**Hand-over after the railway workshops visit**

The state railway's purchasing office is preparing a tender for its wheelset and brake workshops. They need a floor-standing six-axis industrial robot arm to load lathes and stack finished parts on pallets, over two shifts a day. Fitters now lift these parts by hand. With our other customers we plan 400 arms a year.

What the tender will ask:

- Payload 20 kg, gripper included, reckoned at the tool face. Reach 1.7 m from the base's turning axis to the wrist centre.
- Machines stand nearly all round, so the base must turn through at least 300°.
- At least 130°/s on the three main axes and 200°/s on the three wrist axes.
- Return to a taught point within ±0.1 mm.
- The wrist, held straight, passes a loading door 300 mm wide and 300 mm high.
- Coolant: IP67 at the wrist, IP54 elsewhere.
- Tool face to ISO 9409-1-50-4-M6. Floor plates are already drilled for four M16 anchors on a 320 mm square. Air for the gripper comes by 8 mm hose and is to be carried up the arm.
- At most 300 kg, for the workshops' jib cranes.
- ISO 10218-1. The arm must not drop when power fails. If a main axis runs past its end at full speed, the arm must be repairable on site.
- It still knows its position after six months with the control cabinet off.
- The railway's own fitters can exchange any motor with hand tools.

The cabinet, on 380 V three-phase, is a separate job.

The tender scores price and upkeep together, so this is a middle-priced product. We machine and assemble robots, but we have no foundry and don't make motors or gear units. At this volume, large permanent tools won't pay back.

**Design reasoning**

**What 20 kg at full stretch asks of each joint**

I number the axes J1 (base) to J6 (tool). The payload is 200 N at the tool face. With the arm level and straight, that face is 1.69 m from J2, so the payload asks 200 × 1.69 = 340 N m there. The links add about 690 N m by estimate, which makes 1,030 N m just to hold still. J3 sees 200 × 0.943 = 190 N m, or about 350 with the links. J4 and J5 see 200 × 0.128 = 26 N m plus the wrist's own weight. J1 lifts nothing and only accelerates.

**Links that fold past each other**

The shoulder stands 150 mm ahead of J1. The lower arm is 750 long and the forearm 805, set 140 off the elbow axis. Reach is 150 + 750 + √(805² + 140²) = 1,717 mm.

A parallel linkage could keep the J3 motor and reducer at the shoulder. That takes 18.7 kg off the elbow, or 18.7 × 9.81 × 0.75 = 138 N m off J2. But a parallelogram goes flat within 180° of travel, and I want the elbow to turn 180°. It also adds links and bearings to maintain, so each joint gets its own drive.

The lower arm hangs on one side of the shoulder, carried by the J2 reducer's own bearings. A fork round the shoulder would need a second bearing in line and would take the J2 motor's place. The forearm returns to the middle plane, so the tool stays in line with J1.

**A wrist that passes the door**

The J5 and J6 motors could sit at the elbow and drive through nested shafts. That would relieve J3 of only about 21 N m, and the shafts and bevel gears would fill the forearm, where the cables must run. Instead the J5 motor, 118 mm long, lies across the fork and drives by a toothed belt; the J6 motor sits inside the wrist body. The fork is 240 mm wide over its covers and 166 high with its ear.

**Motors, reducers and their limits**

Motors and reducers are bought. Torques below are rated, after losses or at the reducer's limit.

- J1: 3 kW, gears 29:96 and a 36.75:1 hollow reducer, 122:1 in all, 900 N m and 2,400 peak. At 370°/s² the payload takes 20 × 1.85² × 6.46 = 440 N m; links and rotor are estimated at twice that, so a ramp takes about 1,300, within the peak.
- J2: 3 kW, 161:1, 1,070 N m against the 1,030 to hold.
- J3: 1.5 kW, 121:1, 410 N m against 350.
- J4 and J5: 400 W, 100:1, 85 and 80 N m.
- J6: 200 W, 80:1, 35 N m, so as far as J6 goes, the load may sit 35 / 200 = 0.175 m off the tool axis.

J1 to J3 run at 148°/s and J4 to J6 at 222°/s. The J2 motor then turns at 24.7 × 161 = 3,970 rpm, below its 5,000 limit but above its rated 3,000, so top speed is for short moves. The same goes for the J4 and J5 motors, at 37 × 100 = 3,700 rpm.

Bearings set the accelerations. Ramping J2 alone is estimated to tilt J1 by 2,340 N m, where I allow 2,450; J3 alone tilts J4 by 550, where its bearing takes 580 in regular work. The cabinet has to keep these limits.

**Cables through the middle**

A motor on the J1 axis would be simpler, but cables would then wrap round the outside over 336° of turn. I put the motor 125 mm to the rear and run seven lines up a steel tube through the reducer. They twist in a slack loop in the base. A power trunk, a signal trunk and the air hose loop beside J2 and J3, held by rubber-lined saddles. The two elbow connectors have different threads and can't be swapped. Single cables pass through J4's hollow reducer, and two flat cables cross J5 coiled like a clock spring.

**Iron up to the elbow, aluminium beyond**

Base, turret and lower arm are ductile iron. An aluminium lower arm would save about 20 kg, or 70 N m at J2, but the same box would bend about 2.4 times as much. It is a hollow box with walls of roughly 6 to 8 mm. Elbow housing, forearm, fork, covers and wrist body are A356, because their weight loads both J2 and J3.

At 400 a year all of these are sand castings, with draft, cores in all but the covers, and 3 mm of stock on main seats. Gears are hobbed and case-hardened 16MnCr5. Plates are laser-cut, gaskets and grommets die-cut. Three small acetal cable guides justify simple moulds.

**Stops that give way before the castings**

J1, J2 and J3 end on steel pins with urethane buffers, about 3° past their range. At J2 the peak torque puts 2,690 / 0.148 = 18.2 kN on a pin. Its 20 mm waist sees 18.2 kN × 28 mm / 785 mm³ = 650 MPa, against a yield of 750. A full-speed overrun bends the waist, and the pin is renewed.

**Building and servicing it**

Turret, J1 reducer and skirt are built first, set on the base and bolted from inside it. The J2 drive and lower arm follow. The upper arm is built whole on the bench and bolted on last, then the harness is plugged and the base closed. Four M12 threads in the foot take lifting eyes. After a motor change, J1 to J3 are zeroed with a 6 mm gauge pin, J4 and J5 with a blade, and J6 with a gauge on the flange. The J6 motor is the awkward one: its reducer comes off first.

**Check against the brief**

- Payload: not shown. J2 holds with only about 4% to spare on an estimate. The links' moment must be worked out before release and the links weighed on the first arm; if they take over 730 N m, J2 needs a larger drive.
- Reach: met, 1,717 mm. Base turn: met, 336°.
- Speed: met, 148 and 222°/s, but on J2, J4 and J5 for short moves only.
- Repeatability: to be tested. The J1 gears' 0.16 mm backlash alone gives 0.16 / (96 × 36.75) × 1,717 = 0.08 mm of play at the wrist.
- Door: met, 240 × 166 mm.
- IP67 and IP54: to be tested.
- Tool face: met, four M6 on a 50 mm circle, 31.5 mm pilot. Floor holes: met, four of 18 mm on a 320 mm square. Air: met as far as the elbow; the gripper's hose has to run on outside the forearm, and its clips aren't in the model yet.
- Mass: met against 300 kg. I set 220 kg as the design figure; the links add up to about 251, so that figure must be corrected.
- Power failure: to be tested. Every motor has a spring brake, but the one on J2 must hold up to 1,030 / 161 = 6.4 N m, which its supplier has still to confirm. ISO 10218-1 as a whole: to be tested.
- Overrun: to be tested. J4 to J6 have no hard stops, so a control fault there could damage cables; the cabinet must give these axes a safety-rated limit.
- Position memory: met with a fresh cell, 2,400 mAh / 0.3 mA = 8,000 h, or 11 months. To keep six months in hand, change it after 3,600 h off.
- Motor exchange with hand tools: to be tested. The J2 and J3 brakes leave with their motors, so the arm needs a prop, which is still to be designed.
- Two-shift life: to be tested. The harness loops allow a 120 mm bend radius, but left to their own stiffness they may tighten to about 95 in the worst pose. That is 6.8 diameters of the power trunk, where flexing cable usually wants 7.5 or more, so the loops need a guide. Reducer life and motor heating have yet to be reckoned from the workshops' cycle.
- Price and upkeep: not costed. Short edges on the base and elbow housing that no chamfer mill reaches are scraped by hand.

design.py (build123d, millimetres) builds the pieces and their assembly, and ends with product, the parts list, where each made piece names the folder of its shop programs. Its other words: bodies: what moves as one, the first standing still; joins: how the copies of a body hold; joints: a tree, each at 0 in the pose drawn; flexible: thin and springy; couples: gears, screws, belts and cables; cables: drawn only; order: each copy with the way it comes from, and how far; show: about six seconds of the product at work; stands: false if it is held, hung or bolted down; mounted: what a wall, door or bench holds; in_place: wound, tied or threaded where it sits; yearly: how many are made in a year; spec: the ratings, loads, sizes and flows of such a product; drives: what moves each axis; tools: tool points with their payload; unit: two parts of one bought reducer or screw. Part 1 of 5:

FILE: design.py
"""Six-axis industrial arm: 20 kg payload, 1,717 mm reach. It faces -x; the lower arm is on its +y side."""
import math
from functools import cache
from typing import NamedTuple

from build123d import *


# ---------------------------------------------------------------- links and pose
SHOULDER_AHEAD, SHOULDER_HEIGHT = 150, 450
ARM_LENGTH, ELBOW_OFFSET, FOREARM_LENGTH, TOOL_LENGTH = 750, 140, 805, 128
ARM_LEAN, ELBOW_LIFT = 15, 15
J1_RANGE, J2_RANGE, J3_RANGE = (-168, 168), (-135, 70), (-75, 105)  # from zero: the lower arm upright, the forearm level

X, Y, Z = Vector(1, 0, 0), Vector(0, 1, 0), Vector(0, 0, 1)
UPRIGHT = Plane.XY
ACROSS = Plane((0, 0, 0), X, Y)
AHEAD = Plane((0, 0, 0), Y, -X)
SHOULDER = Plane((-SHOULDER_AHEAD, 0, SHOULDER_HEIGHT), X, Y)
ARM_TOP = Plane((0, 0, ARM_LENGTH), X, Y)
ROLL = Plane((0, 0, ELBOW_OFFSET), Y, -X)

WORLD = Location()
ARM = Pos(-SHOULDER_AHEAD, 0, SHOULDER_HEIGHT) * Rot(0, ARM_LEAN, 0)
ELBOW = ARM * Pos(0, 0, ARM_LENGTH) * Rot(0, ELBOW_LIFT, 0)
WRIST = ELBOW * Pos(-FOREARM_LENGTH, 0, ELBOW_OFFSET)

# ---------------------------------------------------------------- shop sizes
DRAFT, STOCK, LEAD = 1.5, 3, 0.5
SLIP = 0.08  # a pilot is this much under its bore; the whole play is drawn on the pilot, on bought units too
CLOSE = 0.02  # the same for a pilot that sets two bearings in line
DOWEL_SLOT = (0.03, 2, {4: 1.75, 8: 3.5})  # so much wider and longer than its dowel; corner radius by dowel
SLOPE = math.tan(math.radians(DRAFT))
PITCH = {3: 0.5, 4: 0.7, 5: 0.8, 6: 1, 8: 1.25, 10: 1.5, 12: 1.75, 14: 2, 16: 2}
TAP_DRILL = {3: 2.5, 4: 3.3, 5: 4.2, 6: 5, 8: 6.8, 10: 8.5, 12: 10.2, 14: 12, 16: 14}
CLEARANCE = {3: 3.4, 4: 4.5, 5: 5.5, 6: 6.6, 8: 9, 10: 11, 12: 13.5, 14: 15.5, 16: 18}
HEAD = {3: 5.5, 4: 7, 5: 8.5, 6: 10, 8: 13, 10: 16, 12: 18, 14: 21}
GROOVE_WIDTH, GROOVE_SINK = 2.65, 1.6
POINT = 0.3  # height of a 118 degree drill point, in diameters


class Bolts(NamedTuple):
    """A set of screws: thread, length, and their places round an axis."""
    m: int
    length: int
    spots: list


class Bore(NamedTuple):
    """A machined round seat or face, from its mouth to its floor along the frame's z; cored: what is open before."""
    name: str
    frame: Plane
    d: float
    mouth: float
    floor: float
    cored: float = 0
    lead: float = 0


class Flat(NamedTuple):
    """A machined oblong face or pocket, centred on the frame; fit: its walls get a finishing pass."""
    name: str
    frame: Plane
    w: float
    h: float
    mouth: float
    floor: float
    r: float = 10
    fit: bool = False


class Holes(NamedTuple):
    """Like holes from mouth to floor along the frame's z: "drill", "flat" (a counterbore), "ream" or "tap"; passage: drilled on so far."""
    name: str
    frame: Plane
    spots: list
    kind: str
    d: float
    mouth: float
    floor: float
    fine: float = 0
    passage: float = 0

    @property
    def pitch(self):
        return self.fine or PITCH[self.d]

    @property
    def drill(self):
        return {"tap": self.d - self.fine if self.fine else TAP_DRILL.get(self.d), "ream": self.d - 0.2}.get(self.kind, self.d)

    @property
    def drilled(self):
        return abs(self.floor - self.mouth) + self.passage + (2.5 * self.pitch if self.kind == "tap" else 1 if self.kind == "ream" else 0)


class Turned(NamedTuple):
    """A round piece: steps (diameter, from z, to z) of its outside and of its bore; cone: (z, rise, length) of the lead-in for a lip seal."""
    outside: list
    inside: list = []
    cone: tuple = ()


class Stop(NamedTuple):
    """A stop pin: its spigot's diameter and length; the diameter, root radius and length of its waist; its length above the socket."""
    spigot: int
    depth: int
    waist: int
    root: float
    shoulder: int
    length: int


class Gear(NamedTuple):
    module: float
    teeth: int
    start: float
    end: float

    @property
    def tip(self):
        return self.module * (self.teeth + 2)


def polar(r, angle):
    return r * math.cos(math.radians(angle)), r * math.sin(math.radians(angle))


def circle(d, count, start=0):
    return [polar(d / 2, start + 360 * k / count) for k in range(count)]


def grid(w, h, x=0, y=0):
    return [(x + i * w / 2, y + j * h / 2) for i, j in ((1, 1), (-1, 1), (-1, -1), (1, -1))]


def moved_to(frame, x, y):
    return Plane(frame.from_local_coords((x, y, 0)), frame.x_dir, frame.z_dir)


def side(y):
    """The plane at y on which (x, z) are drawn; its normal is -y."""
    return Plane.XZ.offset(-y)


def outline(corners):
    """A face through corners (u, v) or (u, v, radius)."""
    face = Face(Wire.make_polygon([Vector(*c[:2]) for c in corners]))
    for corner in (c for c in corners if len(c) > 2):
        face = face.fillet_2d(corner[2], [face.vertices().sort_by_distance(corner[:2])[0]])
    return face if face.normal_at().Z > 0 else -face


def oblong(w, h, r, x=0, y=0):
    return outline([(*c, r) for c in grid(w, h, x, y)])


def spun(corners, frame=UPRIGHT):
    """The solid that corners (r, z) sweep round the frame's z."""
    return Solid.revolve(Plane(frame.origin, frame.x_dir, -frame.y_dir) * outline(corners), 360, Axis(frame.origin, frame.z_dir))


def rod(d, start, end, frame=UPRIGHT):
    return Solid.make_cylinder(d / 2, abs(end - start), frame.offset(min(start, end)))


def slab(face, start, end, frame=UPRIGHT):
    return Solid.extrude(frame.offset(start) * face, frame.z_dir * (end - start))


def drawn(shape, levels, frame=UPRIGHT, draft=DRAFT):
    """A cast body with draft: shape(inset) is its outline, levels its (start, widest, end) along the frame's z."""
    slope = math.tan(math.radians(draft))
    return Solid.make_loft([(frame.offset(z) * shape(abs(z - levels[1]) * slope)).outer_wire() for z in sorted(set(levels))], ruled=True)


def inset(corners, by):
    """Corners, given anticlockwise, of the outline that lies so far inside."""
    out = []
    for a, b, c in zip(corners[-1:] + corners, corners, corners[1:] + corners[:1]):
        p, q = (Vector(*b[:2]) - Vector(*a[:2])).normalized(), (Vector(*c[:2]) - Vector(*b[:2])).normalized()
        at = Vector(*b[:2]) + Z.cross(p + q) * (by / (1 + p.dot(q)))
        out.append((at.X, at.Y, *(max(r - math.copysign(1, p.cross(q).Z) * by, 1) for r in b[2:])))
    return out


def edges_in(part, x=(-2000, 2000), y=(-2000, 2000), z=(-2000, 2000)):
    """The edges that lie wholly within these limits."""
    boxes = [(e, e.bounding_box()) for e in part.edges()]
    return [e for e, box in boxes if all(a - 0.05 <= low and high <= b + 0.05 for (a, b), low, high in zip((x, y, z), box.min, box.max))]


def inside_corners(part, **limits):
    """The creases within limits where two faces meet in a hollow."""
    def hollow(edge):
        at = edge @ 0.5
        normals = [f.normal_at(at) for f in sides[edge]]
        return len(normals) == 2 and normals[0].dot(normals[1]) < 0.97 and solid.is_inside(at + (normals[0] - normals[1]).normalized() * 0.3)
    solid, sides = part.solid(), {}
    for face in solid.faces():
        for edge in face.edges():
            sides.setdefault(edge, []).append(face)
    return list(filter(hollow, edges_in(part, **limits)))


def sharp_corners(face, least=30):
    """The corners at which a face's outline turns by more than so many degrees."""
    edges = face.outer_wire().order_edges()
    return [face.vertices().sort_by_distance(a @ 1)[0] for a, b in zip(edges, edges[1:] + edges[:1]) if (a % 1).get_angle(b % 0) > least]


def steps(rows, way, lead=LEAD, cone=()):
    """Corners (r, z) along the steps of an outside (way 1) or a bore (way -1), each standing edge broken."""
    out = []
    for k, (d, start, end) in enumerate(rows):
        first, last = (not 0 <= n < len(rows) or way * (d - rows[n][0]) > 2.5 * lead for n in (k - 1, k + 1))
        (rise, run), (fall, run_out) = (cone[1:] if cone and cone[0] == z else (lead, lead) for z in (start, end))
        out += [(d / 2 - way * rise, start), (d / 2, start + run)] if first and lead else [(d / 2, start)]
        out += [(d / 2, end - run_out), (d / 2 - way * fall, end)] if last and lead else [(d / 2, end)]
    return out


def turn(piece, lead=LEAD):
    """Revolves a round piece into the part being built."""
    outer = steps(piece.outside, 1, lead, piece.cone)
    inner = steps(piece.inside, -1, lead) or [(0, outer[0][1]), (0, outer[-1][1])]
    revolve(Plane.XZ * outline(outer + inner[::-1]), Axis.Z)


def machine(*features):
    """Cuts seats, faces and holes from the part being built."""
    for f in features:
        way = math.copysign(1, f.mouth - f.floor)
        if isinstance(f, Flat):
            tools = [slab(oblong(f.w, f.h, f.r), f.floor, f.mouth, f.frame)]
        elif isinstance(f, Bore):
            mouth = [(f.d / 2, f.mouth - way * f.lead), (f.d / 2 + f.lead, f.mouth)] if f.lead else [(f.d / 2, f.mouth)]
            tools = [spun([(0, f.floor), (f.d / 2, f.floor), *mouth, (0, f.mouth)], f.frame)]
        else:
            end = f.mouth - way * f.drilled
            foot = [(f.drill / 2, f.floor), (f.drill / 2, end)] if f.kind in ("tap", "ream") else []
            corners = [(0, f.mouth), (f.d / 2, f.mouth), (f.d / 2, f.floor), *foot, (0, end - way * POINT * f.drill * (f.kind != "flat"))]
            tools = [spun(corners, moved_to(f.frame, *spot)) for spot in f.spots]
        add(tools, mode=Mode.SUBTRACT)


def groove(d, z):
    """Cuts the groove of a 2 mm O-ring, squeezed by a fifth, round a pilot of the part being built."""
    add(spun(grid(4, GROOVE_WIDTH, d / 2 - GROOVE_SINK + 2, z)), mode=Mode.SUBTRACT)


def tapped(name, frame, bolts, mouth, depth):
    return Holes(name, frame, bolts.spots, "tap", bolts.m, mouth, mouth + depth)


def cleared(name, frame, bolts, mouth, floor):
    return Holes(name, frame, bolts.spots, "drill", CLEARANCE[bolts.m], mouth, floor)


def sunk(name, frame, bolts, mouth, floor, play=1):
    return Holes(name, frame, bolts.spots, "flat", HEAD[bolts.m] + play, mouth, floor)


def dowelled(frame, pin, mouth, depth):
    return Holes("dowel hole", frame, pin.spots, "ream", pin.m, mouth, mouth + depth)


def dowel_slot(frame, pin, mouth, depth):
    """Beside a pilot a dowel only clocks: it bears on the flanks of a slot that points to the axis, and is free along it."""
    (x, y), (play, longer, radii) = pin.spots[0], DOWEL_SLOT
    at = frame.from_local_coords((x, y, 0))
    return Flat("dowel slot", Plane(at, at - frame.origin, frame.z_dir), pin.m + longer, pin.m + play, mouth, mouth + depth, radii[pin.m], fit=True)


def zero_hole(frame, gauge, mouth, floor):
    return Holes("zero hole", frame, gauge.spots, "ream", gauge.m, mouth, floor)


def ear(gauge, root, rim, by):
    """The outline of a cast ear round a zero hole, from radius root outward."""
    x, y = gauge.spots[0]
    end = math.hypot(x, y) + rim
    return Rot(0, 0, math.degrees(math.atan2(y, x))) * oblong(end - root - 2 * by, 2 * rim + 6 - 2 * by, rim - by, (end + root) / 2)


# ---------------------------------------------------------------- servo motors
class Motor(NamedTuple):
    size: int
    pilot: int
    pilot_length: int
    bolt_circle: int
    m: int
    flange: int
    shaft: int
    collar: int
    tip: int
    key: int
    end_m: int
    stator: int
    brake: int
    encoder: int

    @property
    def spots(self):
        return circle(self.bolt_circle, 4, 45)


MOTOR_3KW = Motor(size=130, pilot=110, pilot_length=6, bolt_circle=145, m=8, flange=14, shaft=22, collar=10, tip=47, key=6, end_m=8, stator=140, brake=62, encoder=47)
MOTOR_1500W = MOTOR_3KW._replace(stator=112, brake=40)
MOTOR_400W = Motor(size=60, pilot=50, pilot_length=3, bolt_circle=70, m=5, flange=7, shaft=14, collar=5, tip=30, key=5, end_m=5, stator=68, brake=28, encoder=22)
MOTOR_200W = MOTOR_400W._replace(stator=51)
LARGE_MOTOR_BOLTS = Bolts(8, 30, MOTOR_3KW.spots)
SMALL_MOTOR_BOLTS = Bolts(5, 16, MOTOR_400W.spots)
END_BOLT = Bolts(5, 12, [(0, 0)])  # in the end of a 14 mm shaft
J1_MOTOR_BOLTS, J5_MOTOR_BOLTS = LARGE_MOTOR_BOLTS._replace(length=25), SMALL_MOTOR_BOLTS._replace(length=12)
MOTOR_SEAL_SEAT = (2.7, 1.5)  # width and depth of the recess round a pilot bore, in which the motor's plain face squeezes a 2 mm O-ring
OIL_SEALS = {130: (26, 37, 7), 60: (18, 30, 7)}  # by frame: every motor is ordered with its oil seal
KEYWAY_DEPTH = {6: 2.8, 5: 2.3}  # DIN 6885

# ---------------------------------------------------------------- J1, heights above the floor
J1_OUTPUT, J1_SPIGOT, J1_CASE_FOOT, J1_FLANGE, J1_SEAT, J1_CASE_TOP = 179, 175, 194, 222, 244, 252
J1_FLANGE_D, J1_PILOT_D, J1_CARRIER_D, J1_SPIGOT_D = 250, 199, 180, 110
J1_CASE_BOLTS = Bolts(10, 60, circle(228, 14)[1:])
J1_OUTPUT_BOLTS = Bolts(12, 50, circle(142, 9))
J1_DOWEL = Bolts(8, 20, [polar(71, 180)])
CENTRE_GEAR, J1_PINION = Gear(2, 96, 256, 280), Gear(2, 29, 27, 48)
J1_OFFSET = CENTRE_GEAR.module * (CENTRE_GEAR.teeth + J1_PINION.teeth) / 2
CENTRE_GEAR_BOLTS, CENTRE_WEB, CENTRE_PILOT_D = Bolts(6, 16, circle(102, 6)), 264, 86
THIN_BEARING = (80, 100, 10)  # 6816
BEARING_SHAFT, BEARING_HOUSING = THIN_BEARING[0] + 0.015, THIN_BEARING[1] + 0.02  # k6 and H7
BEARING_FLOAT = 0.5  # the outer ring finds its own place short of its shoulder, and is bonded there
CEILING, J1_TUBE_D, J1_TUBE_BORE = 283, 65, 55
J1_BEARING = CEILING - THIN_BEARING[2]
TUBE_SEAL, J1_SEAL = (J1_TUBE_D, 80, 8), (J1_CARRIER_D, 200, 12)
TUBE_BOLTS, TUBE_FLANGE = Bolts(5, 16, circle(78, 4, 45)), 6
TUBE_O_RING, SKIRT_O_RING = (J1_TUBE_D, 146), (J1_PILOT_D, 212)  # bore, height

# ---------------------------------------------------------------- J2 and J3, along y
ARM_FACE, ARM_SEAT, ARM_BOLT_SEAT = 140, 144, 166
J2_SEAT, J2_MOTOR_SEAT, J3_SEAT, J3_MOTOR_SEAT = 68, -10, 80, 28


class Cycloidal(NamedTuple):
    seat: int
    motor_seat: int
    pilot: int
    pilot_length: int
    flange: int
    flange_length: int
    body: int
    output: int
    case_bolts: Bolts
    output_bolts: Bolts
    dowel: Bolts
    input_screw: int


RV_110E = Cycloidal(J2_SEAT, J2_MOTOR_SEAT, 182, 15, 244, 22, 206, 170, Bolts(12, 40, circle(226, 12)), Bolts(12, 40, circle(140, 12, 15)), Bolts(8, 20, [polar(70, 90)]), 110)
RV_40E = Cycloidal(J3_SEAT, J3_MOTOR_SEAT, 135, 13, 190, 24, 160, 120, Bolts(8, 45, circle(175, 16, 11.25)), Bolts(14, 40, circle(90, 6)), Bolts(8, 20, [polar(45, 90)]), 70)
PLUG_M, PLUG_PITCH, PLUG_LENGTH = 8, 1, 8  # DIN 906 grease plugs

# Each stop is a solid pin of quenched and tempered steel with a urethane buffer. Its waist is the weakest section, and bends before any casting yields; the pin is then renewed.
#                                                                  J1     J2     J3
#   drive's peak torque at the pin, kN                             16     18      9
#   overrun at full speed and load, rotors included, J            720    590    155
#   bend of the waist from it, degrees at most                     31     34     10
#   yield stress of the casting, MPa                              320    320    165
# The J1 stop cannot be drawn out of a deep socket past the base, so it has a foot: two screws take its moment, 30 kN on one, and a short spigot its shear.
OVERRUN = 3  # degrees from the end of a range to its buffer
STOP_NECK, STOP_LEAD, STOP_END, J2_STOP_FACE = 17, 0.3, 138, 96
BUFFER_D, BUFFER_LENGTH, BUFFER_STRETCH = 48, 25, 0.8
J1_PIN = Stop(25, 9, 22, 2.5, 61, 61)
J2_PIN = Stop(30, 47, 20, 3, STOP_END - BUFFER_LENGTH - J2_STOP_FACE, STOP_END - J2_STOP_FACE)
J3_PIN = Stop(22, 64, 19, 1, STOP_END - BUFFER_LENGTH - J3_SEAT, STOP_END - J3_SEAT)
KEEPER_M, KEEPER_LENGTH, KEEPER_GROOVE = 5, 8, (1, 6)  # a set screw keeps each pin of J2 and J3 in; depth and width of its groove
KEEPER_DEPTH = {J2_PIN: 12, J3_PIN: 40}
J2_BOSS, J3_BOSS = (90, 20), (-86.5, 22)  # the lower arm's bosses that meet them: direction, half angle


def stop_spots(r, boss, turns):
    """Where the two pins stand when the boss turns through so many degrees between them."""
    beyond = boss[1] + OVERRUN + math.degrees(math.asin(BUFFER_D / 2 / r))
    return [polar(r, max(turns) - boss[0] + beyond), polar(r, min(turns) - boss[0] - beyond)]


J2_STOPS = stop_spots(148, J2_BOSS, J2_RANGE)
J3_STOPS = stop_spots(108, J3_BOSS, [-turn for turn in J3_RANGE])[::-1]
# At zero a gauge pin passes through a reamed hole in each of the two links of J1, J2 and J3; on J4 and J5 a blade drops into two notches,
# and on J6 a gauge on the tool flange's pilot and pin hole enters the wrist's face.
J1_ZERO, J2_ZERO, J3_ZERO = Bolts(6, 0, [polar(145, 46)]), Bolts(6, 0, [polar(140, 50)]), Bolts(6, 0, [polar(101, -105)])
J6_ZERO = Bolts(6, 0, [polar(55, -90)])
ZERO_NOTCH = (1.5, 4, 6)  # depth, width, length


def stop_sockets(frame, pin, spots, face):
    return [Bore("stop socket", moved_to(frame, *spot), pin.spigot, face, face - pin.depth, 0, LEAD) for spot in spots]


def keeper_hole(frame, pin, spot, face, angle, wall):
    """The set screw's hole through the wall of a stop's socket, on the side at this angle."""
    axis = moved_to(frame, *spot).offset(face - KEEPER_DEPTH[pin])
    outward = axis.from_local_coords(polar(1, angle)) - axis.origin
    return Holes("stop set screw", Plane(axis.origin, frame.z_dir, outward), [(0, 0)], "tap", KEEPER_M, pin.spigot / 2 + wall, pin.spigot / 2 - 2.5)


def zero_notch(frame, r, face, way):
    depth, width, length = ZERO_NOTCH
    return Flat("zero notch", moved_to(frame, r - depth + width, 0), 2 * width, width, face, face + way * length, 1.6)


# ---------------------------------------------------------------- J4, forward of the elbow
J4_MOTOR_SEAT, J4_WALL, J4_SEAT, J4_FLANGE, J4_OUTPUT = 80, 92, 160, 174, 184
J4_FLANGE_D, J4_PILOT_D, J4_OUTPUT_D, J4_GEAR_PILOT_D = 142, 113, 90, 44
J4_CASE_BOLTS, J4_OUTPUT_BOLTS = Bolts(5, 30, circle(132, 12, 15)), Bolts(6, 25, circle(62, 8))
J4_GEAR, J4_PINION = Gear(1.5, 60, 96, 112), Gear(1.5, 30, 15, 30.5)
J4_GEAR_BOLTS, J4_MOTOR_DROP = Bolts(4, 16, circle(58, 6)), 17
J4_OFFSET = J4_GEAR.module * (J4_GEAR.teeth + J4_PINION.teeth) / 2
J4_MOTOR_AXIS = moved_to(ROLL, *polar(J4_OFFSET, 180 - J4_MOTOR_DROP))
SLEEVE_SEAL, J4_O_RING = (32, 42, 7), (J4_PILOT_D, 152)
FOREARM_ROOT, ROOT_FLANGE, SEAM = 196, 222, 534
ROOT_BOLTS = Bolts(6, 25, [polar(62, 90 * k + a) for k in range(4) for a in (28, 62)])
ROOT_DOWEL, ROOT_PILOT_D, ROOT_SINK = Bolts(6, 16, [polar(62, 0)]), 80, 6.5
SEAM_BOLTS, SEAM_DOWEL = Bolts(8, 35, circle(96, 4, 45)), Bolts(6, 16, [polar(50, 0)])
SEAM_PILOT_D, SEAM_FLANGE, SEAM_GRIP = 80, 18, 19
J4_DOWEL, J5_DOWEL, J6_DOWEL = (Bolts(4, 10, [polar(*place)]) for place in ((31, 22.5), (21, 22.5), (23, 90)))
GROMMET_BORE = 36  # at both ends of the J4 cables' twist

# ---------------------------------------------------------------- J5 along y and J6 forward of the wrist centre
J5_SEAT, J5_FLANGE, J5_OUTPUT, J5_BOLT_SEAT = -78, -88, -46, -38
J5_FLANGE_D, J5_PILOT_D, J5_OUTPUT_D = 107, 86, 60
J5_CASE_BOLTS, J5_OUTPUT_BOLTS = Bolts(5, 20, circle(96, 10, 18)), Bolts(6, 20, circle(42, 8))
RING_SEAT, RING_FLANGE, J5_BEARING, RING_PILOT_D = 54, 60, 72, 54
J5_SEAL = (84, 94, 5)  # in the far cheek, ahead of the bearing, its lip toward the outside
RING_BOLTS = Bolts(4, 14, circle(63, 6))
DRUM_BOLTS = Bolts(4, 30, circle(59, 2, 30))
RING_FLOAT = 0.3  # the ring is centred by its bearing before its screws are tightened
BELT_PITCH, BELT_WIDTH, BELT_BACK, MOTOR_TEETH, REDUCER_TEETH, BELT_CENTRES = 5, 9, 1.7, 24, 30, 157.4  # HTD 450-5M-9
PULLEY_END, PULLEY_LENGTH, PULLEY_FLANGE = -108.5, 14.5, 2
PULLEY_START, PULLEY_PROUD = PULLEY_END + PULLEY_LENGTH, 0.5  # each pulley stands proud of its shaft, and an end screw clamps it to the shaft's shoulder
PULLEY_HUB = (24, PULLEY_START - J5_SEAT + MOTOR_400W.collar, 0)  # from the motor's shoulder to the flange of its pulley
J5_MOTOR_AXIS = moved_to(ACROSS, BELT_CENTRES, 0)
SLIDE, SLIDE_BOLTS = (72, 100, 6), Bolts(5, 16, grid(44, 84, BELT_CENTRES))
BLOCK, BLOCK_X = (12, 34, 10), 108
BLOCK_BOLTS, JACK_HEIGHT = Bolts(4, 16, [(BLOCK_X, 11), (BLOCK_X, -11)]), 4.5
J6_MOTOR_SEAT, WRIST_FRONT, J6_SEAT, J6_FLANGE, J6_NOSE, J6_OUTPUT = 71, 80, 83, 91, 114, 116
J6_FLANGE_D, J6_PILOT_D, J6_BODY_D, J6_OUTPUT_D = 93, 56, 70, 56
J6_CASE_BOLTS, J6_OUTPUT_BOLTS = Bolts(5, 30, circle(82, 8, 22.5)), Bolts(4, 16, circle(46, 8, 22.5))
TOOL_D, TOOL_RECESS_D, TOOL_BOLTS, TOOL_PIN = 63, 31.5, Bolts(6, 12, circle(50, 4, 45)), Bolts(6, 8, [polar(25, -90)])  # ISO 9409-1-50-4-M6


# ================================================================ base
FOOT, FOOT_TOP, PAD, PAD_HEIGHT, BASE_PARTING = 380, 27, 80, 5, 20
CONE_FOOT_R, CONE_TOP_R, BASE_TOP, BASE_WALL = 182, 132, 150, 12
BOX_END, BOX_TOP, ROOF_START, BOX_HALF = 266, 200, 154, 131
BASE_CEILING, BOSS_D, BOX_START = 136, 176, 45  # the box's hollow starts where the cone's is as wide, so that the wall stays even
LUG_HALF, LUG_START, NOSE_PAD = 9, 133, (60, 56)
ANCHORS, FLOOR_DOWELS = grid(320, 320), [(-128, 172), (128, -172)]
EYEBOLTS = Bolts(12, 20, grid(202, 352))  # for four lifting eyes, and before that for the machining fixture
PANEL = Plane((0, 0, 110), Y, X)  # the connector plate's frame
PANEL_SEAT, PANEL_SIZE, PANEL_WINDOW = 231, (232, 148), (206, 122, 12)
PANEL_BOLTS = Bolts(5, 12, [*grid(218, 132), (0, 67), (0, -67)])
BASE_EARTH = Bolts(6, 10, [polar(74, 20)])
BASE_CLIP_ANGLE = -60
BASE_CLIP_BOLT = Bolts(6, 12, [polar(62, BASE_CLIP_ANGLE)])
FLOOR_SEAT, FLOOR_D, FLOOR_SHEET, FLOOR_BOLTS = 9, 350, 2, Bolts(5, 12, circle(334, 12, 15))
DRAIN_ANGLE, DRAIN_R, DRAIN_HEIGHT, SUMP = 100, 48, 143, J1_SPIGOT - 3.5  # J1's grease leaves under the reducer
DRAIN_FACE, DRAIN_BOSS = 139, (62, 22)
J1_DRAIN = Holes("grease drain", Plane((0, 0, DRAIN_HEIGHT), Z, (*polar(1, DRAIN_ANGLE), 0)), [(0, 0)], "tap", PLUG_M, DRAIN_FACE, DRAIN_FACE - 12, PLUG_PITCH, passage=DRAIN_FACE - DRAIN_R - 14)


@cache
def base_outside():
    end = BOX_END + 2 * STOCK
    roof = [(-FOOT, BASE_PARTING), (end + 5, BASE_PARTING), (end + 5, BOX_TOP), (ROOF_START + BOX_TOP - BASE_TOP, BOX_TOP, 10), (ROOF_START, BASE_TOP, 10), (-FOOT, BASE_TOP)]
    plan = [(0, -BOX_HALF), (end, -BOX_HALF), (end, BOX_HALF), (0, BOX_HALF)]
    with BuildPart() as p:
        add(drawn(lambda i: outline(inset(plan, i)), (BASE_PARTING, BASE_PARTING, BOX_TOP + 1), draft=1.1))
        add(slab(outline(roof), -FOOT, FOOT, Plane.XZ), mode=Mode.INTERSECT)
        add(spun([(0, BASE_PARTING), (CONE_FOOT_R + 3, BASE_PARTING), (CONE_TOP_R, BASE_TOP), (0, BASE_TOP)]))
        fillet([e for e in edges_in(p, x=(20, BOX_HALF + 10)) if e.bounding_box().size.Z > 100], 40)
        fillet([e for e in edges_in(p, z=(BASE_TOP, BOX_TOP)) if abs((e @ 0.5).Y) > 10 or (e @ 0.5).X < 0], 5)
        add(drawn(lambda i: oblong(FOOT - 2 * i, FOOT - 2 * i, 12 - i), (PAD_HEIGHT, BASE_PARTING, FOOT_TOP), draft=3))
        fillet([e for e in edges_in(p, z=(FOOT_TOP, FOOT_TOP)) if max(map(abs, e @ 0.5)) < FOOT / 2 - 5], 5)
        add([drawn(lambda i: oblong(PAD - 2 * i, PAD - 2 * i, 11 - i, *c), (-STOCK, PAD_HEIGHT, PAD_HEIGHT), draft=5) for c in grid(FOOT - PAD - 2, FOOT - PAD - 2)])
        with BuildPart():
            add(drawn(lambda i: oblong(40 - 2 * i, NOSE_PAD[0] - 2 * i, 6, 20.5 - FOOT / 2), (FOOT_TOP - 1, FOOT_TOP - 1, NOSE_PAD[1])))
            add(drawn(lambda i: oblong(76 - 2 * i, 2 * LUG_HALF + 2 - 2 * i, 5, LUG_START + 38), (BASE_TOP - 2, BASE_TOP - 2, BOX_TOP - 2)))
            fillet([e for f in faces().filter_by(Plane.XY) if f.normal_at().Z > 0 for e in f.edges()], 3)
        fillet(inside_corners(p, y=(-LUG_HALF - 3, LUG_HALF + 3), z=(BASE_TOP, BOX_TOP)), 3)
        fillet(inside_corners(p, x=(-FOOT, 0), z=(FOOT_TOP + 6, NOSE_PAD[1])), 3)
        with BuildPart():
            (length, width), foot = DRAIN_BOSS, DRAIN_HEIGHT - 17
            add(drawn(lambda i: Rot(0, 0, DRAIN_ANGLE) * oblong(length - 2 * i, width - 2 * i, 5 - i, DRAIN_FACE - length / 2), (foot, foot, DRAIN_HEIGHT + width / 2)))
            fillet(faces().sort_by(Axis.Z)[-1].edges(), 2)
        add(spun([(0, BASE_TOP - 1), (BOSS_D / 2 + 6, BASE_TOP - 1), (BOSS_D / 2 + 6, BASE_TOP), (BOSS_D / 2 + 1, BASE_TOP, 4), (BOSS_D / 2, J1_OUTPUT + STOCK), (0, J1_OUTPUT + STOCK)]))
    return p.part


@cache
def base_room():
    with BuildPart() as p:
        mouth, top = CONE_FOOT_R - 2 * BASE_WALL, BASE_TOP - BASE_WALL
        add(spun([(0, -10), (mouth, -10), (mouth, FOOT_TOP + 20, 30), (CONE_TOP_R - 8, top, 14), (BOSS_D / 2 + 5, top, 4), (BOSS_D / 2, BASE_CEILING - STOCK),
                  (J1_TUBE_D / 2 - STOCK, BASE_CEILING - STOCK), (J1_TUBE_D / 2 - STOCK, BOX_TOP), (0, BOX_TOP)]))
        add(rod(18, BOSS_D / 2 - 5, CONE_TOP_R + 10, J1_DRAIN.frame), mode=Mode.SUBTRACT)
        floor, frame = BASE_PARTING + BASE_WALL, PANEL_SEAT - 16
        with BuildPart(mode=Mode.PRIVATE) as box:
            extrude(side(0) * outline([(BOX_START, floor), (frame, floor), (frame, BOX_TOP - BASE_WALL - 2), (frame - 6, BOX_TOP - BASE_WALL - 2), (ROOF_START + 5, top - 1), (BOX_START, top - 1)]), BOX_HALF - BASE_WALL, both=True)
            fillet(box.edges(), 4)
            add(rod(BOSS_D + 14, 0, BOX_TOP), mode=Mode.SUBTRACT)
        add(box.part)
        add(slab(oblong(*PANEL_WINDOW), frame - 10, BOX_END, PANEL))
        add(slab(oblong(PANEL_SIZE[0] - 2, PANEL_SIZE[1] - 2, 10), PANEL_SEAT + STOCK, BOX_END + 15, PANEL))
    return p.part


BASE_CUTS = [
    Holes("eyebolt", UPRIGHT, EYEBOLTS.spots, "tap", EYEBOLTS.m, FOOT_TOP, PAD_HEIGHT - 4),
    *[Flat("foot pad", moved_to(UPRIGHT, *c), PAD + 20, PAD + 20, -2 * STOCK, 0) for c in grid(FOOT - PAD, FOOT - PAD)],
    Bore("floor recess", UPRIGHT, FLOOR_D + 2, -STOCK, FLOOR_SEAT, 2 * (CONE_FOOT_R - 2 * BASE_WALL)),
    tapped("floor screw", UPRIGHT, FLOOR_BOLTS, FLOOR_SEAT, 11),
    Bore("face under the boss", UPRIGHT, BOSS_D + 10, BASE_CEILING - STOCK - 1, BASE_CEILING, J1_TUBE_D - 2 * STOCK),
    sunk("carrier bolt seat", UPRIGHT, J1_OUTPUT_BOLTS, BASE_CEILING, BASE_CEILING + 13, 2),
    tapped("cable tube screw", UPRIGHT, TUBE_BOLTS, BASE_CEILING, 13),
    tapped("earth screw", UPRIGHT, BASE_EARTH, BASE_CEILING, 12),
    tapped("clip screw", UPRIGHT, BASE_CLIP_BOLT, BASE_CEILING, 12),
    Bore("tube lead-in", UPRIGHT, J1_TUBE_D, BASE_CEILING, BASE_CEILING + 2, lead=1),
    Holes("anchor hole", UPRIGHT, ANCHORS, "drill", CLEARANCE[16], 0, FOOT_TOP + 1),
    Holes("floor dowel hole", UPRIGHT, FLOOR_DOWELS, "ream", 12, 0, FOOT_TOP + 1),
    Bore("reducer face", UPRIGHT, BOSS_D + 10, J1_OUTPUT + STOCK + 1, J1_OUTPUT, J1_TUBE_D - 2 * STOCK),
    Bore("carrier pilot", UPRIGHT, J1_SPIGOT_D, J1_OUTPUT, J1_SPIGOT - 0.5, J1_TUBE_D - 2 * STOCK, LEAD),
    Bore("grease sump", UPRIGHT, 2 * DRAIN_R + 10, J1_SPIGOT - 0.5, SUMP, J1_TUBE_D - 2 * STOCK),
    Bore("cable tube seat", UPRIGHT, J1_TUBE_D, SUMP, BASE_CEILING - 1, J1_TUBE_D - 2 * STOCK, LEAD),
    Holes("grease way", UPRIGHT, [polar(DRAIN_R, DRAIN_ANGLE)], "drill", 6, SUMP, DRAIN_HEIGHT),
    J1_DRAIN,
    zero_hole(UPRIGHT, J1_ZERO, BASE_TOP, BASE_TOP - 7),
    cleared("carrier bolt hole", UPRIGHT, J1_OUTPUT_BOLTS, J1_OUTPUT, BASE_CEILING + 12),
    dowel_slot(UPRIGHT, J1_DOWEL, J1_OUTPUT, -10.5),
    Holes("anchor seat", UPRIGHT, ANCHORS, "flat", 36, FOOT_TOP + 1, FOOT_TOP - 1.5),
    Flat("rear face", PANEL, 2 * BOX_HALF + 20, BOX_TOP, BOX_END + 2 * STOCK + 1, BOX_END),
    Flat("connector recess", PANEL, PANEL_SIZE[0] + 4, PANEL_SIZE[1] + 4, BOX_END, PANEL_SEAT, 12),
    tapped("panel screw", PANEL, PANEL_BOLTS, PANEL_SEAT, -10),
]


def make_base():
    with BuildPart() as p:
        add(base_outside())
        add(base_room(), mode=Mode.SUBTRACT)
        machine(*BASE_CUTS)
    return p.part


# ================================================================ turret
DRUM_R, DRUM_FOOT, DECK, MOTOR_PAD, PAD_END, PAD_HALF, TURRET_PARTING = 131, 222.5, 294, 308, 193, 68, 243
CUP_R, CUP_WALL, CUP_FLAT, CUP_RIM, CUP_FLOOR, WEB_FACE = 131, 10, 105, -70, 24, 44
MOTOR_BOSS_R, CUP_RIB, STOP_PIN_R = 86, 16, 147
STOP_SEAT, STOP_FOOT, FOOT_OFFSET = TURRET_PARTING - 2, (32, 90, 20), -2  # the J1 stop's foot
STOP_AXIS, STOP_BOLTS, STOP_SINK = moved_to(UPRIGHT, -STOP_PIN_R, 0), Bolts(12, 25, [(0, 30), (0, -30)]), 12.5
STOP_PAD, STOP_FACE = (60, STOP_FOOT[1] + 6), STOP_SEAT - STOP_FOOT[2]
J2_STOP_BOSS_R, STOP_HEEL = 23.5, 10  # each boss has a heel on the side toward which its pin is pushed
J2_STOP_ANGLES = [math.degrees(math.atan2(y, x)) for x, y in J2_STOPS]
J2_STOP_BOSSES = [moved_to(moved_to(SHOULDER, *spot), *polar(STOP_HEEL / 2, angle + way * 90)) for spot, angle, way in zip(J2_STOPS, J2_STOP_ANGLES, (1, -1))]
J2_KEEPERS = [keeper_hole(SHOULDER, J2_PIN, spot, J2_STOP_FACE, angle, J2_STOP_BOSS_R - J2_PIN.spigot / 2) for spot, angle in zip(J2_STOPS, J2_STOP_ANGLES)]
GUARD_BOLTS = Bolts(5, 12, [polar(55, -90 + a) for a in (-26, 26)])
J1_MOTOR_AXIS = moved_to(UPRIGHT, J1_OFFSET, 0)
EYE_HOLE, EYE_D = (14, 344), 36
CABLE_SLOT = (-6, 62, 24)  # middle, width, height
BRACKET_PAD, BRACKET_BOLTS = DECK + 2, Bolts(6, 16, [(-26, 108), (14, 108)])
DECK_PLUGS = [(-40, -84), (44, 84)]  # grease inlet and vent
J2_DRAIN = Holes("grease drain", Plane(SHOULDER.offset(46).origin, Y, Rot(0, -15, 0).x_axis.direction * -1), [(0, 0)], "tap", PLUG_M, CUP_R, CUP_R - 10, PLUG_PITCH, passage=36)


def about_shoulder(corners):
    return [(c[0] - SHOULDER_AHEAD, c[1] + SHOULDER_HEIGHT, *c[2:]) for c in corners]


def deck_outline(by):
    """The drum, blended into the motor pad."""
    with BuildSketch() as s:
        Circle(DRUM_R - by)
        add(outline(grid(DRUM_R + 30, 2 * (PAD_HALF + 1 - by), (DRUM_R + 30) / 2)))
        fillet(s.vertices().filter_by(lambda v: 0 < v.X < DRUM_R), 14 + by)
        fillet(s.vertices().filter_by(lambda v: v.X > DRUM_R + 25), 10)
    return s.face()


def stop_boss_outline(angle, by):
    with BuildSketch() as s:
        SlotCenterToCenter(STOP_HEEL, 2 * (J2_STOP_BOSS_R - by), angle + 90)
    return s.face()


@cache
def turret_outside():
    deck, foot = DECK - SHOULDER_HEIGHT, TURRET_PARTING - SHOULDER_HEIGHT
    hub = Pos(-SHOULDER_AHEAD, SHOULDER_HEIGHT)
    with BuildSketch() as tower:
        with Locations(hub):
            Circle(CUP_R)
        add(outline(about_shoulder([(-CUP_R + 18, -66), (-36, foot, 4), (70, foot), (70, 0)])))
    with BuildSketch() as cup:
        add(tower.sketch)
        add(outline(about_shoulder([(CUP_FLAT, -CUP_R), (2 * CUP_R, -CUP_R), (2 * CUP_R, CUP_R), (CUP_FLAT, CUP_R)])), mode=Mode.SUBTRACT)
        fillet(cup.vertices().group_by(Axis.X)[-1], 30)
        fillet(cup.vertices().sort_by_distance((70 - SHOULDER_AHEAD, SHOULDER_HEIGHT - 110))[0], 20)
    with BuildSketch() as web:
        add(tower.sketch)
        add(outline(about_shoulder([(0, 0), (0, deck - 5), (200, deck - 5), (200, -66, 8), (CUP_R, 28, 12), (CUP_R, 151, 40), (0, CUP_R)])))
    with BuildPart() as p:
        extrude(side(CUP_RIM) * cup.sketch, WEB_FACE - CUP_RIM, dir=Y)
        fillet(p.faces().sort_by(Axis.Y)[0].edges(), 3)
        extrude(side(WEB_FACE) * web.sketch, J2_SEAT + STOCK - WEB_FACE, dir=Y)
        with BuildPart() as drum:
            add(drawn(deck_outline, (TURRET_PARTING, TURRET_PARTING, DECK)))
            fillet(drum.faces().sort_by(Axis.Z)[-1].edges(), 6)
        low = DRUM_FOOT - STOCK
        add(spun([(0, low), (DRUM_R - (TURRET_PARTING - low) * SLOPE, low), (DRUM_R, TURRET_PARTING), (0, TURRET_PARTING)]))
        add(drawn(lambda i: oblong(2 * PAD_HALF + 3 - 2 * i, 2 * PAD_HALF + 3 - 2 * i, 9 - i, J1_OFFSET), (TURRET_PARTING, TURRET_PARTING, MOTOR_PAD + STOCK)))
        fillet(inside_corners(p, x=(J1_OFFSET - PAD_HALF - 2, 105), z=(DECK, DECK)), 4)
        fillet(inside_corners(p, y=(WEB_FACE, WEB_FACE), z=(DECK, 700)), 8)
        fillet(inside_corners(p, y=(J2_SEAT + STOCK, J2_SEAT + STOCK), z=(TURRET_PARTING, DECK)), 5)
        add(slab(outline(about_shoulder([(69, deck - 1), (82, deck - 1), (82, deck), (70, deck, 10), (70, deck + 12), (69, deck + 12)])), -WEB_FACE - 1, -CUP_RIM - 3, Plane.XZ))
        add(drawn(lambda i: oblong(STOP_PAD[0] - 2 * i, STOP_PAD[1] - 2 * i, 6 - i), (STOP_SEAT - STOCK, TURRET_PARTING, TURRET_PARTING), STOP_AXIS, 4))
        add([drawn(lambda i: stop_boss_outline(angle, i), (J2_SEAT, J2_SEAT, J2_STOP_FACE + STOCK), frame, 1) for frame, angle in zip(J2_STOP_BOSSES, J2_STOP_ANGLES)])
        add(drawn(lambda i: ear(J1_ZERO, DRUM_R - 12, 11, i), (DRUM_FOOT + 4, TURRET_PARTING, TURRET_PARTING + 8), draft=3))
        add(drawn(lambda i: oblong(58 - 2 * i, 22 - 2 * i, 6 - i, CABLE_SLOT[0], BRACKET_BOLTS.spots[0][1]), (DECK - 8, DECK - 8, BRACKET_PAD + STOCK), draft=3))
        fillet(inside_corners(p, x=(-40, 30), y=(90, 120), z=(DECK - 3, DECK)), 2)
    return p.part


@cache
def turret_cup():
    """The hollow of the shoulder cup, round its motor boss and four ribs."""
    with BuildSketch() as mouth:
        Circle(CUP_R - CUP_WALL)
        with Locations((CUP_FLAT - CUP_WALL, 0)):
            Rectangle(CUP_R, 2 * CUP_R, align=(Align.MIN, Align.CENTER), mode=Mode.SUBTRACT)
        fillet(mouth.vertices().group_by(Axis.X)[-1], 20)
    with BuildPart() as p:
        extrude(SHOULDER.offset(CUP_RIM - 10) * mouth.sketch, CUP_FLOOR - CUP_RIM + 10)
        top = J2_MOTOR_SEAT - STOCK
        add(rod(2 * MOTOR_BOSS_R, top, CUP_FLOOR + 1, SHOULDER), mode=Mode.SUBTRACT)
        rib = outline([(-CUP_RIB / 2, CUP_FLOOR + 1), (1 - CUP_RIB / 2, J2_MOTOR_SEAT + 4, 3), (CUP_RIB / 2 - 1, J2_MOTOR_SEAT + 4, 3), (CUP_RIB / 2, CUP_FLOOR + 1)])
        add([slab(rib, -CUP_R, CUP_R, Plane(SHOULDER.origin, u, u.cross(Y))) for u in (X, Z)], mode=Mode.SUBTRACT)
        fillet([e for e in edges_in(p, y=(J2_MOTOR_SEAT + 6, CUP_FLOOR)) if e.bounding_box().max.Y > CUP_FLOOR - 1], 3)
        bore, recess, level = MOTOR_3KW.pilot / 2 - STOCK, RV_110E.pilot / 2 - STOCK, J2_SEAT - RV_110E.pilot_length - 1
        add(spun([(0, top - 5), (bore, top - 5), (bore, J2_MOTOR_SEAT + 10), (bore + 6, J2_MOTOR_SEAT + 16), (bore + 6, CUP_FLOOR + 16, 8), (recess - 2, CUP_FLOOR + 16, 6), (recess - 2, level), (recess, level), (recess, J2_SEAT + 15), (0, J2_SEAT + 15)], SHOULDER))
    return p.part


@cache
def turret_openings():
    """The lifting eye, the plug hole, the cable slot, the pocket under the cup, and the sockets of the J2 stops as they are cored."""
    with BuildSketch() as eye:
        add(outline(about_shoulder([(20, 118), (116, 48), (116, 133, 25)])))
        with Locations((-SHOULDER_AHEAD, SHOULDER_HEIGHT)):
            Circle(CUP_R + 1, mode=Mode.SUBTRACT)
        fillet([eye.vertices().sort_by(way)[0] for way in (Axis.X, Axis.Y)], 3)
    middle, width, height = CABLE_SLOT
    slot = oblong(width, height - 1, 6, middle, DECK + 0.5 + height / 2)
    rear = [(-134, 265, 6), (-124, 298, 8), (-93, 298, 5), (-93, 321, 5), (-128, 309, 60)]
    pocket, mouth = outline([(-177, 265, 6), *rear, (-170, 308, 30), (-212, 326, 6)]), outline([(-154, 265, 6), *rear, (-144, 308.6, 6)])
    return [slab(eye.face(), -J2_SEAT - 10, 5 - WEB_FACE, Plane.XZ), slab(slot, -J2_SEAT - 10, 5 - WEB_FACE, Plane.XZ), slab(pocket, 6 - WEB_FACE, -CUP_RIM - 14, Plane.XZ), slab(mouth, -J2_SEAT - 10, 6 - WEB_FACE, Plane.XZ),
            rod(EYE_D - 2 * STOCK, WEB_FACE - 5, J2_SEAT + 10, Plane((EYE_HOLE[0], 0, EYE_HOLE[1]), X, Y)),
            *[rod(J2_PIN.spigot - 2 * STOCK, J2_STOP_FACE - J2_PIN.depth + STOCK, J2_STOP_FACE + STOCK + 5, moved_to(SHOULDER, *spot)) for spot in J2_STOPS]]


@cache
def turret_gear_room():
    wall, boss = J1_PILOT_D / 2, THIN_BEARING[1] / 2
    with BuildPart() as p:
        add(spun([(0, DRUM_FOOT - 15), (J1_FLANGE_D / 2 - STOCK, DRUM_FOOT - 15), (J1_FLANGE_D / 2 - STOCK, J1_SEAT - STOCK), (wall - STOCK, J1_SEAT - STOCK), (wall - STOCK, J1_CASE_TOP - 1), (wall + 3, J1_CASE_TOP + 4),
                  (wall + 3, CEILING, 3), (boss + 10, CEILING, 3), (boss + 10, J1_BEARING - STOCK), (boss - STOCK, J1_BEARING - STOCK), (boss - STOCK, CEILING - STOCK),
                  (J1_TUBE_D / 2 - 1, CEILING - STOCK), (J1_TUBE_D / 2 - 1, DECK + 10), (0, DECK + 10)]))
        add(spun([(0, J1_CASE_TOP - 2), (36, J1_CASE_TOP - 2, 4), (36, DECK + 2), (MOTOR_3KW.pilot / 2 - STOCK, DECK + 10), (MOTOR_3KW.pilot / 2 - STOCK, MOTOR_PAD + 10), (0, MOTOR_PAD + 10)], J1_MOTOR_AXIS))
    return p.part


def seal_recess_d(motor):
    return motor.pilot + 2 * MOTOR_SEAL_SEAT[0]


def motor_seat(name, frame, motor, bolts, seat, way, cored, depth):
    """The O-ring's recess, the pilot bore and the tapped holes of a motor whose shaft points along way."""
    floor = seat + way * MOTOR_SEAL_SEAT[1]
    return [Bore(f"{name} motor seal recess", frame, seal_recess_d(motor), seat, floor, cored), Bore(f"{name} motor pilot", frame, motor.pilot, floor, seat + way * depth, cored, LEAD * bool(cored)),
            tapped(f"{name} motor screw", frame, bolts, seat, way * (bolts.length - motor.flange + 2))]


def case_seat(frame, unit):
    bolts = unit.case_bolts
    return [Bore("reducer pilot", frame, unit.pilot, unit.seat, unit.seat - unit.pilot_length - 1, unit.pilot - 2 * STOCK, LEAD), tapped("reducer bolt", frame, bolts, unit.seat, unit.flange_length - bolts.length - 3)]

TURRET_CUTS = [
    Bore("rim", UPRIGHT, 2 * DRUM_R + 1, DRUM_FOOT - STOCK - 1, DRUM_FOOT, J1_FLANGE_D - 2 * STOCK),
    Bore("flange recess", UPRIGHT, J1_FLANGE_D + 1, DRUM_FOOT, J1_SEAT, J1_PILOT_D - 2 * STOCK, LEAD),
    Bore("reducer pilot", UPRIGHT, J1_PILOT_D, J1_SEAT, J1_CASE_TOP + 3, J1_PILOT_D - 2 * STOCK, LEAD),
    Bore("bearing boss", UPRIGHT, THIN_BEARING[1] + 26, J1_BEARING - STOCK - 1, J1_BEARING, THIN_BEARING[1] - 2 * STOCK),
    Bore("bearing seat", UPRIGHT, BEARING_HOUSING, J1_BEARING, CEILING + BEARING_FLOAT, J1_TUBE_D - 2, LEAD),
    Bore("inner ring relief", UPRIGHT, THIN_BEARING[1] - 8, CEILING + BEARING_FLOAT, CEILING + 1, J1_TUBE_D - 2),
    Bore("seal seat", UPRIGHT, TUBE_SEAL[1], CEILING + 1, CEILING + TUBE_SEAL[2] + 0.5, J1_TUBE_D - 2, LEAD),
    Bore("tube hole", UPRIGHT, J1_TUBE_D + 3, CEILING + TUBE_SEAL[2] + 0.5, DECK + 1, J1_TUBE_D - 2),
    tapped("reducer bolt", UPRIGHT, J1_CASE_BOLTS, J1_SEAT, 20),
    Flat("J1 stop seat", moved_to(STOP_AXIS, FOOT_OFFSET - 11, 0), STOP_FOOT[0] + 24, STOP_PAD[1] + 22, STOP_SEAT - STOCK - 1, STOP_SEAT),
    Bore("stop socket", STOP_AXIS, J1_PIN.spigot, STOP_SEAT, STOP_SEAT + J1_PIN.depth + 0.5, 0, LEAD),
    tapped("J1 stop screw", STOP_AXIS, STOP_BOLTS, STOP_SEAT, 28),
    zero_hole(UPRIGHT, J1_ZERO, DRUM_FOOT + 4, TURRET_PARTING + 9),
    Flat("motor pad", J1_MOTOR_AXIS, 2 * PAD_HALF + 8, 2 * PAD_HALF + 8, MOTOR_PAD + STOCK + 1, MOTOR_PAD),
    *motor_seat("J1", J1_MOTOR_AXIS, MOTOR_3KW, J1_MOTOR_BOLTS, MOTOR_PAD, -1, 72, MOTOR_3KW.pilot_length + 1),
    Flat("bracket pad", Plane((CABLE_SLOT[0], 0, BRACKET_PAD + 11), X, Y), 84, 22, BRACKET_BOLTS.spots[0][1] + 14, BRACKET_BOLTS.spots[0][1] - 14, 10.5),
    tapped("bracket screw", UPRIGHT, BRACKET_BOLTS, BRACKET_PAD, -13),
    tapped("guard screw", UPRIGHT, GUARD_BOLTS, DECK, -10),
    Holes("grease plug", UPRIGHT, DECK_PLUGS, "tap", PLUG_M, DECK, CEILING - 3, PLUG_PITCH),
    Bore("reducer face", SHOULDER, RV_110E.flange + 4, J2_SEAT + STOCK + 1, J2_SEAT, RV_110E.pilot - 2 * STOCK),
    *case_seat(SHOULDER, RV_110E),
    *[Bore("J2 stop seat", frame, 2 * J2_STOP_BOSS_R + STOP_HEEL + 3, J2_STOP_FACE + STOCK + 1, J2_STOP_FACE) for frame in J2_STOP_BOSSES],
    *stop_sockets(SHOULDER, J2_PIN, J2_STOPS, J2_STOP_FACE),
    *J2_KEEPERS,
    zero_hole(SHOULDER, J2_ZERO, J2_SEAT + STOCK, J2_SEAT - 10),
    J2_DRAIN,
    Bore("plug hole", Plane((EYE_HOLE[0], 0, EYE_HOLE[1]), X, Y), EYE_D, J2_SEAT + STOCK + 1, WEB_FACE - 1, EYE_D - 2 * STOCK),
    Bore("motor face", SHOULDER, 2 * MOTOR_BOSS_R + 2, J2_MOTOR_SEAT - STOCK - 1, J2_MOTOR_SEAT, MOTOR_3KW.pilot - 2 * STOCK),
    *motor_seat("J2", SHOULDER, MOTOR_3KW, LARGE_MOTOR_BOLTS, J2_MOTOR_SEAT, 1, MOTOR_3KW.pilot - 2 * STOCK, 16),
]


def make_turret():
    with BuildPart() as p:
        add(turret_outside())
        add([turret_cup(), turret_gear_room()], mode=Mode.SUBTRACT)
        add(turret_openings(), mode=Mode.SUBTRACT)
        machine(*TURRET_CUTS)
    return p.part


# ================================================================ lower arm: z along it, x to the rear
HUB_R, TOP_R, ARM_WALL, EDGE_RIB = 108, 82, 6, 11
RIB_FACE, WEB, ARM_PARTING, ARM_BACK = 143, 152, 160, 228
FRONT_EDGE = [(-81, 132), (-63, 250), (-55, 430), (-59, 560), (-69, 670)]
REAR_EDGE = [(110, 200), (105, 375), (98, 525), (88, 670)]
WINDOWS = [(22, 229, 90, 68, 2), (26, 379, 74, 71, 0), (23, 530, 71, 71, -3)]  # x, z, width, height, tilt
WINDOW_R, SLOT_X, SLOT_WIDTH, SLOTS = 20, 23, 50, [(250, 400), (462, 612)]
STOP_BOSS_FACE = 116
STOP_BOSSES = [(0, *J2_BOSS, 100, 176, 126), (ARM_LENGTH, *J3_BOSS, 76, 149, 98)]  # z of its axis, direction, half angle, from r, to r, pocket from r
SADDLE_SPAN, ARM_SADDLES, HARNESS_PAD = 56, [(62, 411), (62, 451)], (130, 56, 32, 431)  # between the slots, far from both axes; the pad's sizes and middle
HUB_FLOOR, HUB_RELIEF = ARM_BOLT_SEAT + 2, ARM_SEAT + 6
ZERO_EARS, EAR_FACES = [(ACROSS, J2_ZERO, HUB_R, 11), (ARM_TOP, J3_ZERO, TOP_R, 8)], (RIB_FACE + 5, ARM_PARTING + 4)  # frame, hole, radius of the hub, rim
ARM_EARTH = Bolts(6, 10, [(-20, -HARNESS_PAD[3])])


def arm_outline(by):
    with BuildSketch() as s:
        with BuildLine():
            foot = CenterArc((0, 0), HUB_R - by, 164, 195)
            head = CenterArc((0, ARM_LENGTH), TOP_R - by, 5, 184)
            Spline(foot @ 1, *[(x - by, z) for x, z in REAR_EDGE], head @ 0, tangents=(foot % 1, head % 0))
            Spline(head @ 1, *[(x + by, z) for x, z in FRONT_EDGE[::-1]], foot @ 0, tangents=(head % 1, foot % 0))
        make_face()
    return s.face()


def sector(z, way, half, inner, outer, by, r):
    """Part of a ring about an axis of the arm, drawn in by so much."""
    with BuildSketch() as s:
        with Locations((0, z)):
            Circle(outer - by)
            Circle(inner + by, mode=Mode.SUBTRACT)
        x0, z0 = polar(by / math.sin(math.radians(half)), way)
        add(outline([(x0, z + z0), *[(x0 + u, z + z0 + v) for u, v in (polar(2 * outer, way - half), polar(2 * outer, way + half))]]), mode=Mode.INTERSECT)
        fillet(s.vertices(), r)
    return s.face()


@cache
def arm_outside():
    with BuildPart() as p:
        add(drawn(arm_outline, (-ARM_BACK, -ARM_PARTING, -RIB_FACE), Plane.XZ, 2))
        fillet(p.faces().sort_by(Axis.Y)[-1].edges(), 14)
        fillet(p.faces().sort_by(Axis.Y)[0].edges(), 3)
        with BuildPart(mode=Mode.PRIVATE) as channel:
            add(drawn(lambda i: arm_outline(EDGE_RIB + i), (-WEB, 1 - RIB_FACE, 1 - RIB_FACE), Plane.XZ, 10))
            fillet(channel.faces().sort_by(Axis.Y)[-1].edges(), 4)
        add(channel.part, mode=Mode.SUBTRACT)
        for z, way, half, inner, outer, pocket in STOP_BOSSES:
            with BuildPart(mode=Mode.PRIVATE) as boss:
                add(drawn(lambda i: sector(z, way, half, inner - 8, outer + 1, i, 8), (-WEB - 1, -WEB - 1, -STOP_BOSS_FACE), Plane.XZ, 2))
                add(spun([(0, STOP_BOSS_FACE - 1), (inner + 10, STOP_BOSS_FACE - 1), (inner + 9, ARM_FACE + 1), (0, ARM_FACE + 1)], moved_to(ACROSS, 0, -z)), mode=Mode.SUBTRACT)
                add(drawn(lambda i: sector(z, way, half - 4.5, pocket, outer - 13, i, 7), (1 - WEB, 1 - STOP_BOSS_FACE, 1 - STOP_BOSS_FACE), Plane.XZ, 3), mode=Mode.SUBTRACT)
            add(boss.part)
        for frame, r in ((ACROSS, HUB_R), (ARM_TOP, TOP_R)):
            add(spun([(0, ARM_FACE - STOCK), (r - 7, ARM_FACE - STOCK), (r - 6, WEB + 1), (0, WEB + 1)], frame))
            add(spun([(0, ARM_FACE - STOCK - 1), (22, ARM_FACE - STOCK - 1), (20, HUB_RELIEF, 4), (0, HUB_RELIEF)], frame), mode=Mode.SUBTRACT)
            add(spun([(0, HUB_FLOOR), (r - 22, HUB_FLOOR, 5), (r - 19, ARM_BACK + 1), (0, ARM_BACK + 1)], frame), mode=Mode.SUBTRACT)
        fillet(inside_corners(p, y=(WEB - 1, WEB)), 3)
        add([drawn(lambda i: ear(gauge, r - 14, rim, i), (EAR_FACES[0], ARM_PARTING, EAR_FACES[1]), frame, 3) for frame, gauge, r, rim in ZERO_EARS])
        add(drawn(lambda i: oblong(HARNESS_PAD[0] + 2 - 2 * i, HARNESS_PAD[1] + 2 - 2 * i, 5 - i, *HARNESS_PAD[2:]), (-ARM_BACK - STOCK, 14 - ARM_BACK, 14 - ARM_BACK), Plane.XZ, 3))
    return p.part


def arm_mouths(out):
    """The three windows and the two slots, standing so far out of the walls."""
    windows = [drawn(lambda i: Pos(x, z) * Rot(0, 0, -tilt) * oblong(w + 1 - 2 * i, h + 1 - 2 * i, WINDOW_R - i), (-ARM_PARTING - 6, -ARM_PARTING - 6, out - WEB), Plane.XZ, 2) for x, z, w, h, tilt in WINDOWS]
    return windows + [drawn(lambda i: oblong(SLOT_WIDTH - 2 * i, b - a - 2 * i, 22 - i, SLOT_X, (a + b) / 2), (-ARM_BACK - out, 14 - ARM_BACK, 14 - ARM_BACK), Plane.XZ, 2) for a, b in SLOTS]


@cache
def arm_room():
    with BuildSketch() as s:
        add(arm_outline(ARM_WALL + 2))
        with Locations((0, 0)):
            Circle(HUB_R - 8, mode=Mode.SUBTRACT)
        with Locations((0, ARM_LENGTH)):
            Circle(TOP_R - 8, mode=Mode.SUBTRACT)
        fillet(s.vertices(), 10)
    with BuildPart() as p:
        extrude(side(WEB + ARM_WALL + 1) * s.sketch, ARM_BACK - WEB - 2 * ARM_WALL - 1, dir=Y)
        fillet(p.edges().filter_by(lambda e: e.bounding_box().size.Y < 1), 6)
    return p.part


def hub_cuts(frame, r, unit):
    return [Bore("hub face", frame, 2 * r - 10, ARM_FACE - STOCK - 1, ARM_FACE, 40), Bore("output pilot", frame, unit.output, ARM_FACE, ARM_SEAT, 40, LEAD),
            cleared("output bolt hole", frame, unit.output_bolts, ARM_SEAT, ARM_BOLT_SEAT + 3), dowel_slot(frame, unit.dowel, ARM_SEAT, 10.5),
            sunk("output bolt seat", frame, unit.output_bolts, ARM_BOLT_SEAT + 5, ARM_BOLT_SEAT, 2), Holes("grease plug", frame, [(0, 0)], "tap", PLUG_M, HUB_FLOOR, HUB_RELIEF - 3, PLUG_PITCH)]


ARM_SADDLE_BOLTS = Bolts(5, 35, [(x + s * SADDLE_SPAN / 2, -z) for x, z in ARM_SADDLES for s in (1, -1)])
ARM_CUTS = [
    *hub_cuts(ACROSS, HUB_R, RV_110E),
    *hub_cuts(ARM_TOP, TOP_R, RV_40E),
    Flat("harness pad", moved_to(ACROSS, HARNESS_PAD[2], -HARNESS_PAD[3]), HARNESS_PAD[0] + 10, HARNESS_PAD[1] + 10, ARM_BACK + STOCK + 1, ARM_BACK),
    tapped("saddle screw", ACROSS, ARM_SADDLE_BOLTS, ARM_BACK, -12),
    tapped("earth screw", ACROSS, ARM_EARTH, ARM_BACK, -11),
    *[zero_hole(frame, gauge, EAR_FACES[0], EAR_FACES[1] + 1) for frame, gauge, _, _ in ZERO_EARS],
]


def make_lower_arm():
    with BuildPart() as p:
        add(arm_outside())
        add(arm_room(), mode=Mode.SUBTRACT)
        add(arm_mouths(5), mode=Mode.SUBTRACT)
        machine(*ARM_CUTS)
    return p.part


# ================================================================ elbow housing: origin on J3, the forearm along -x
ELBOW_R, ELBOW_BORE_R, ELBOW_RIM, ELBOW_FLAT, ELBOW_FLOOR = 96.5, 85.5, -45, 70, 36
CUP_DRAFT = 1.5  # the cup's wall thickens toward its floor, which feeds it
BARREL_R, BARREL_WALL, BARREL_FRONT, BARREL_END, COLLAR_R, COLLAR_END = 80, 9, 150, 57, 75, 190
RECESS_SIDE, RECESS_FOOT, RECESS_TOP, GEAR_CASE_FACE = -32, 80, 158, -101
HATCH_FOOT = 120
HATCH = Plane((0, 0, ELBOW_OFFSET), Y, X)
HATCH_BOLTS = Bolts(4, 10, [*(polar(75.5, a) for a in (10, 65, 115, 160)), (RECESS_SIDE + 12, HATCH_FOOT + 6 - ELBOW_OFFSET), (55, HATCH_FOOT + 6 - ELBOW_OFFSET)])
HATCH_BOSS_D, HATCH_BOSS_DEPTH = 12, 8  # bosses inside the thin rear wall carry the threads of the two lower screws
BULKHEADS, BULKHEAD_HOLE, BULKHEAD_SQUARE = [(4, -121), (4, -171)], 40, 38  # power, signal; the angled J3 plug and its cable, 39 across, pass these holes
BULKHEAD_BOLTS = Bolts(4, 12, [spot for c in BULKHEADS for spot in grid(BULKHEAD_SQUARE, BULKHEAD_SQUARE, *c)])
ANGLE_AT, ANGLE_HOLES = (-80, -162), [(-23, 18), (-23, -18)]  # the bracket that holds the trunks
ANGLE_BOLTS = Bolts(6, 16, [(ANGLE_AT[0] - x, ANGLE_AT[1] + y) for x, y in ANGLE_HOLES])
GROMMET_COLLAR = (52, 58)  # behind the J4 sleeve: diameter, end
ENTRY = Plane((BARREL_END - 4, -9, 99), Y, X)  # the J3 and J4 motor cables leave through the rear wall, beside the way on which the J4 motor slides out
ENTRY_SIZE = (26, 34)
AIR_OUTLET, AIR_THREAD = [(-32, -180)], (10, 8, 1)  # place; diameter, length and pitch
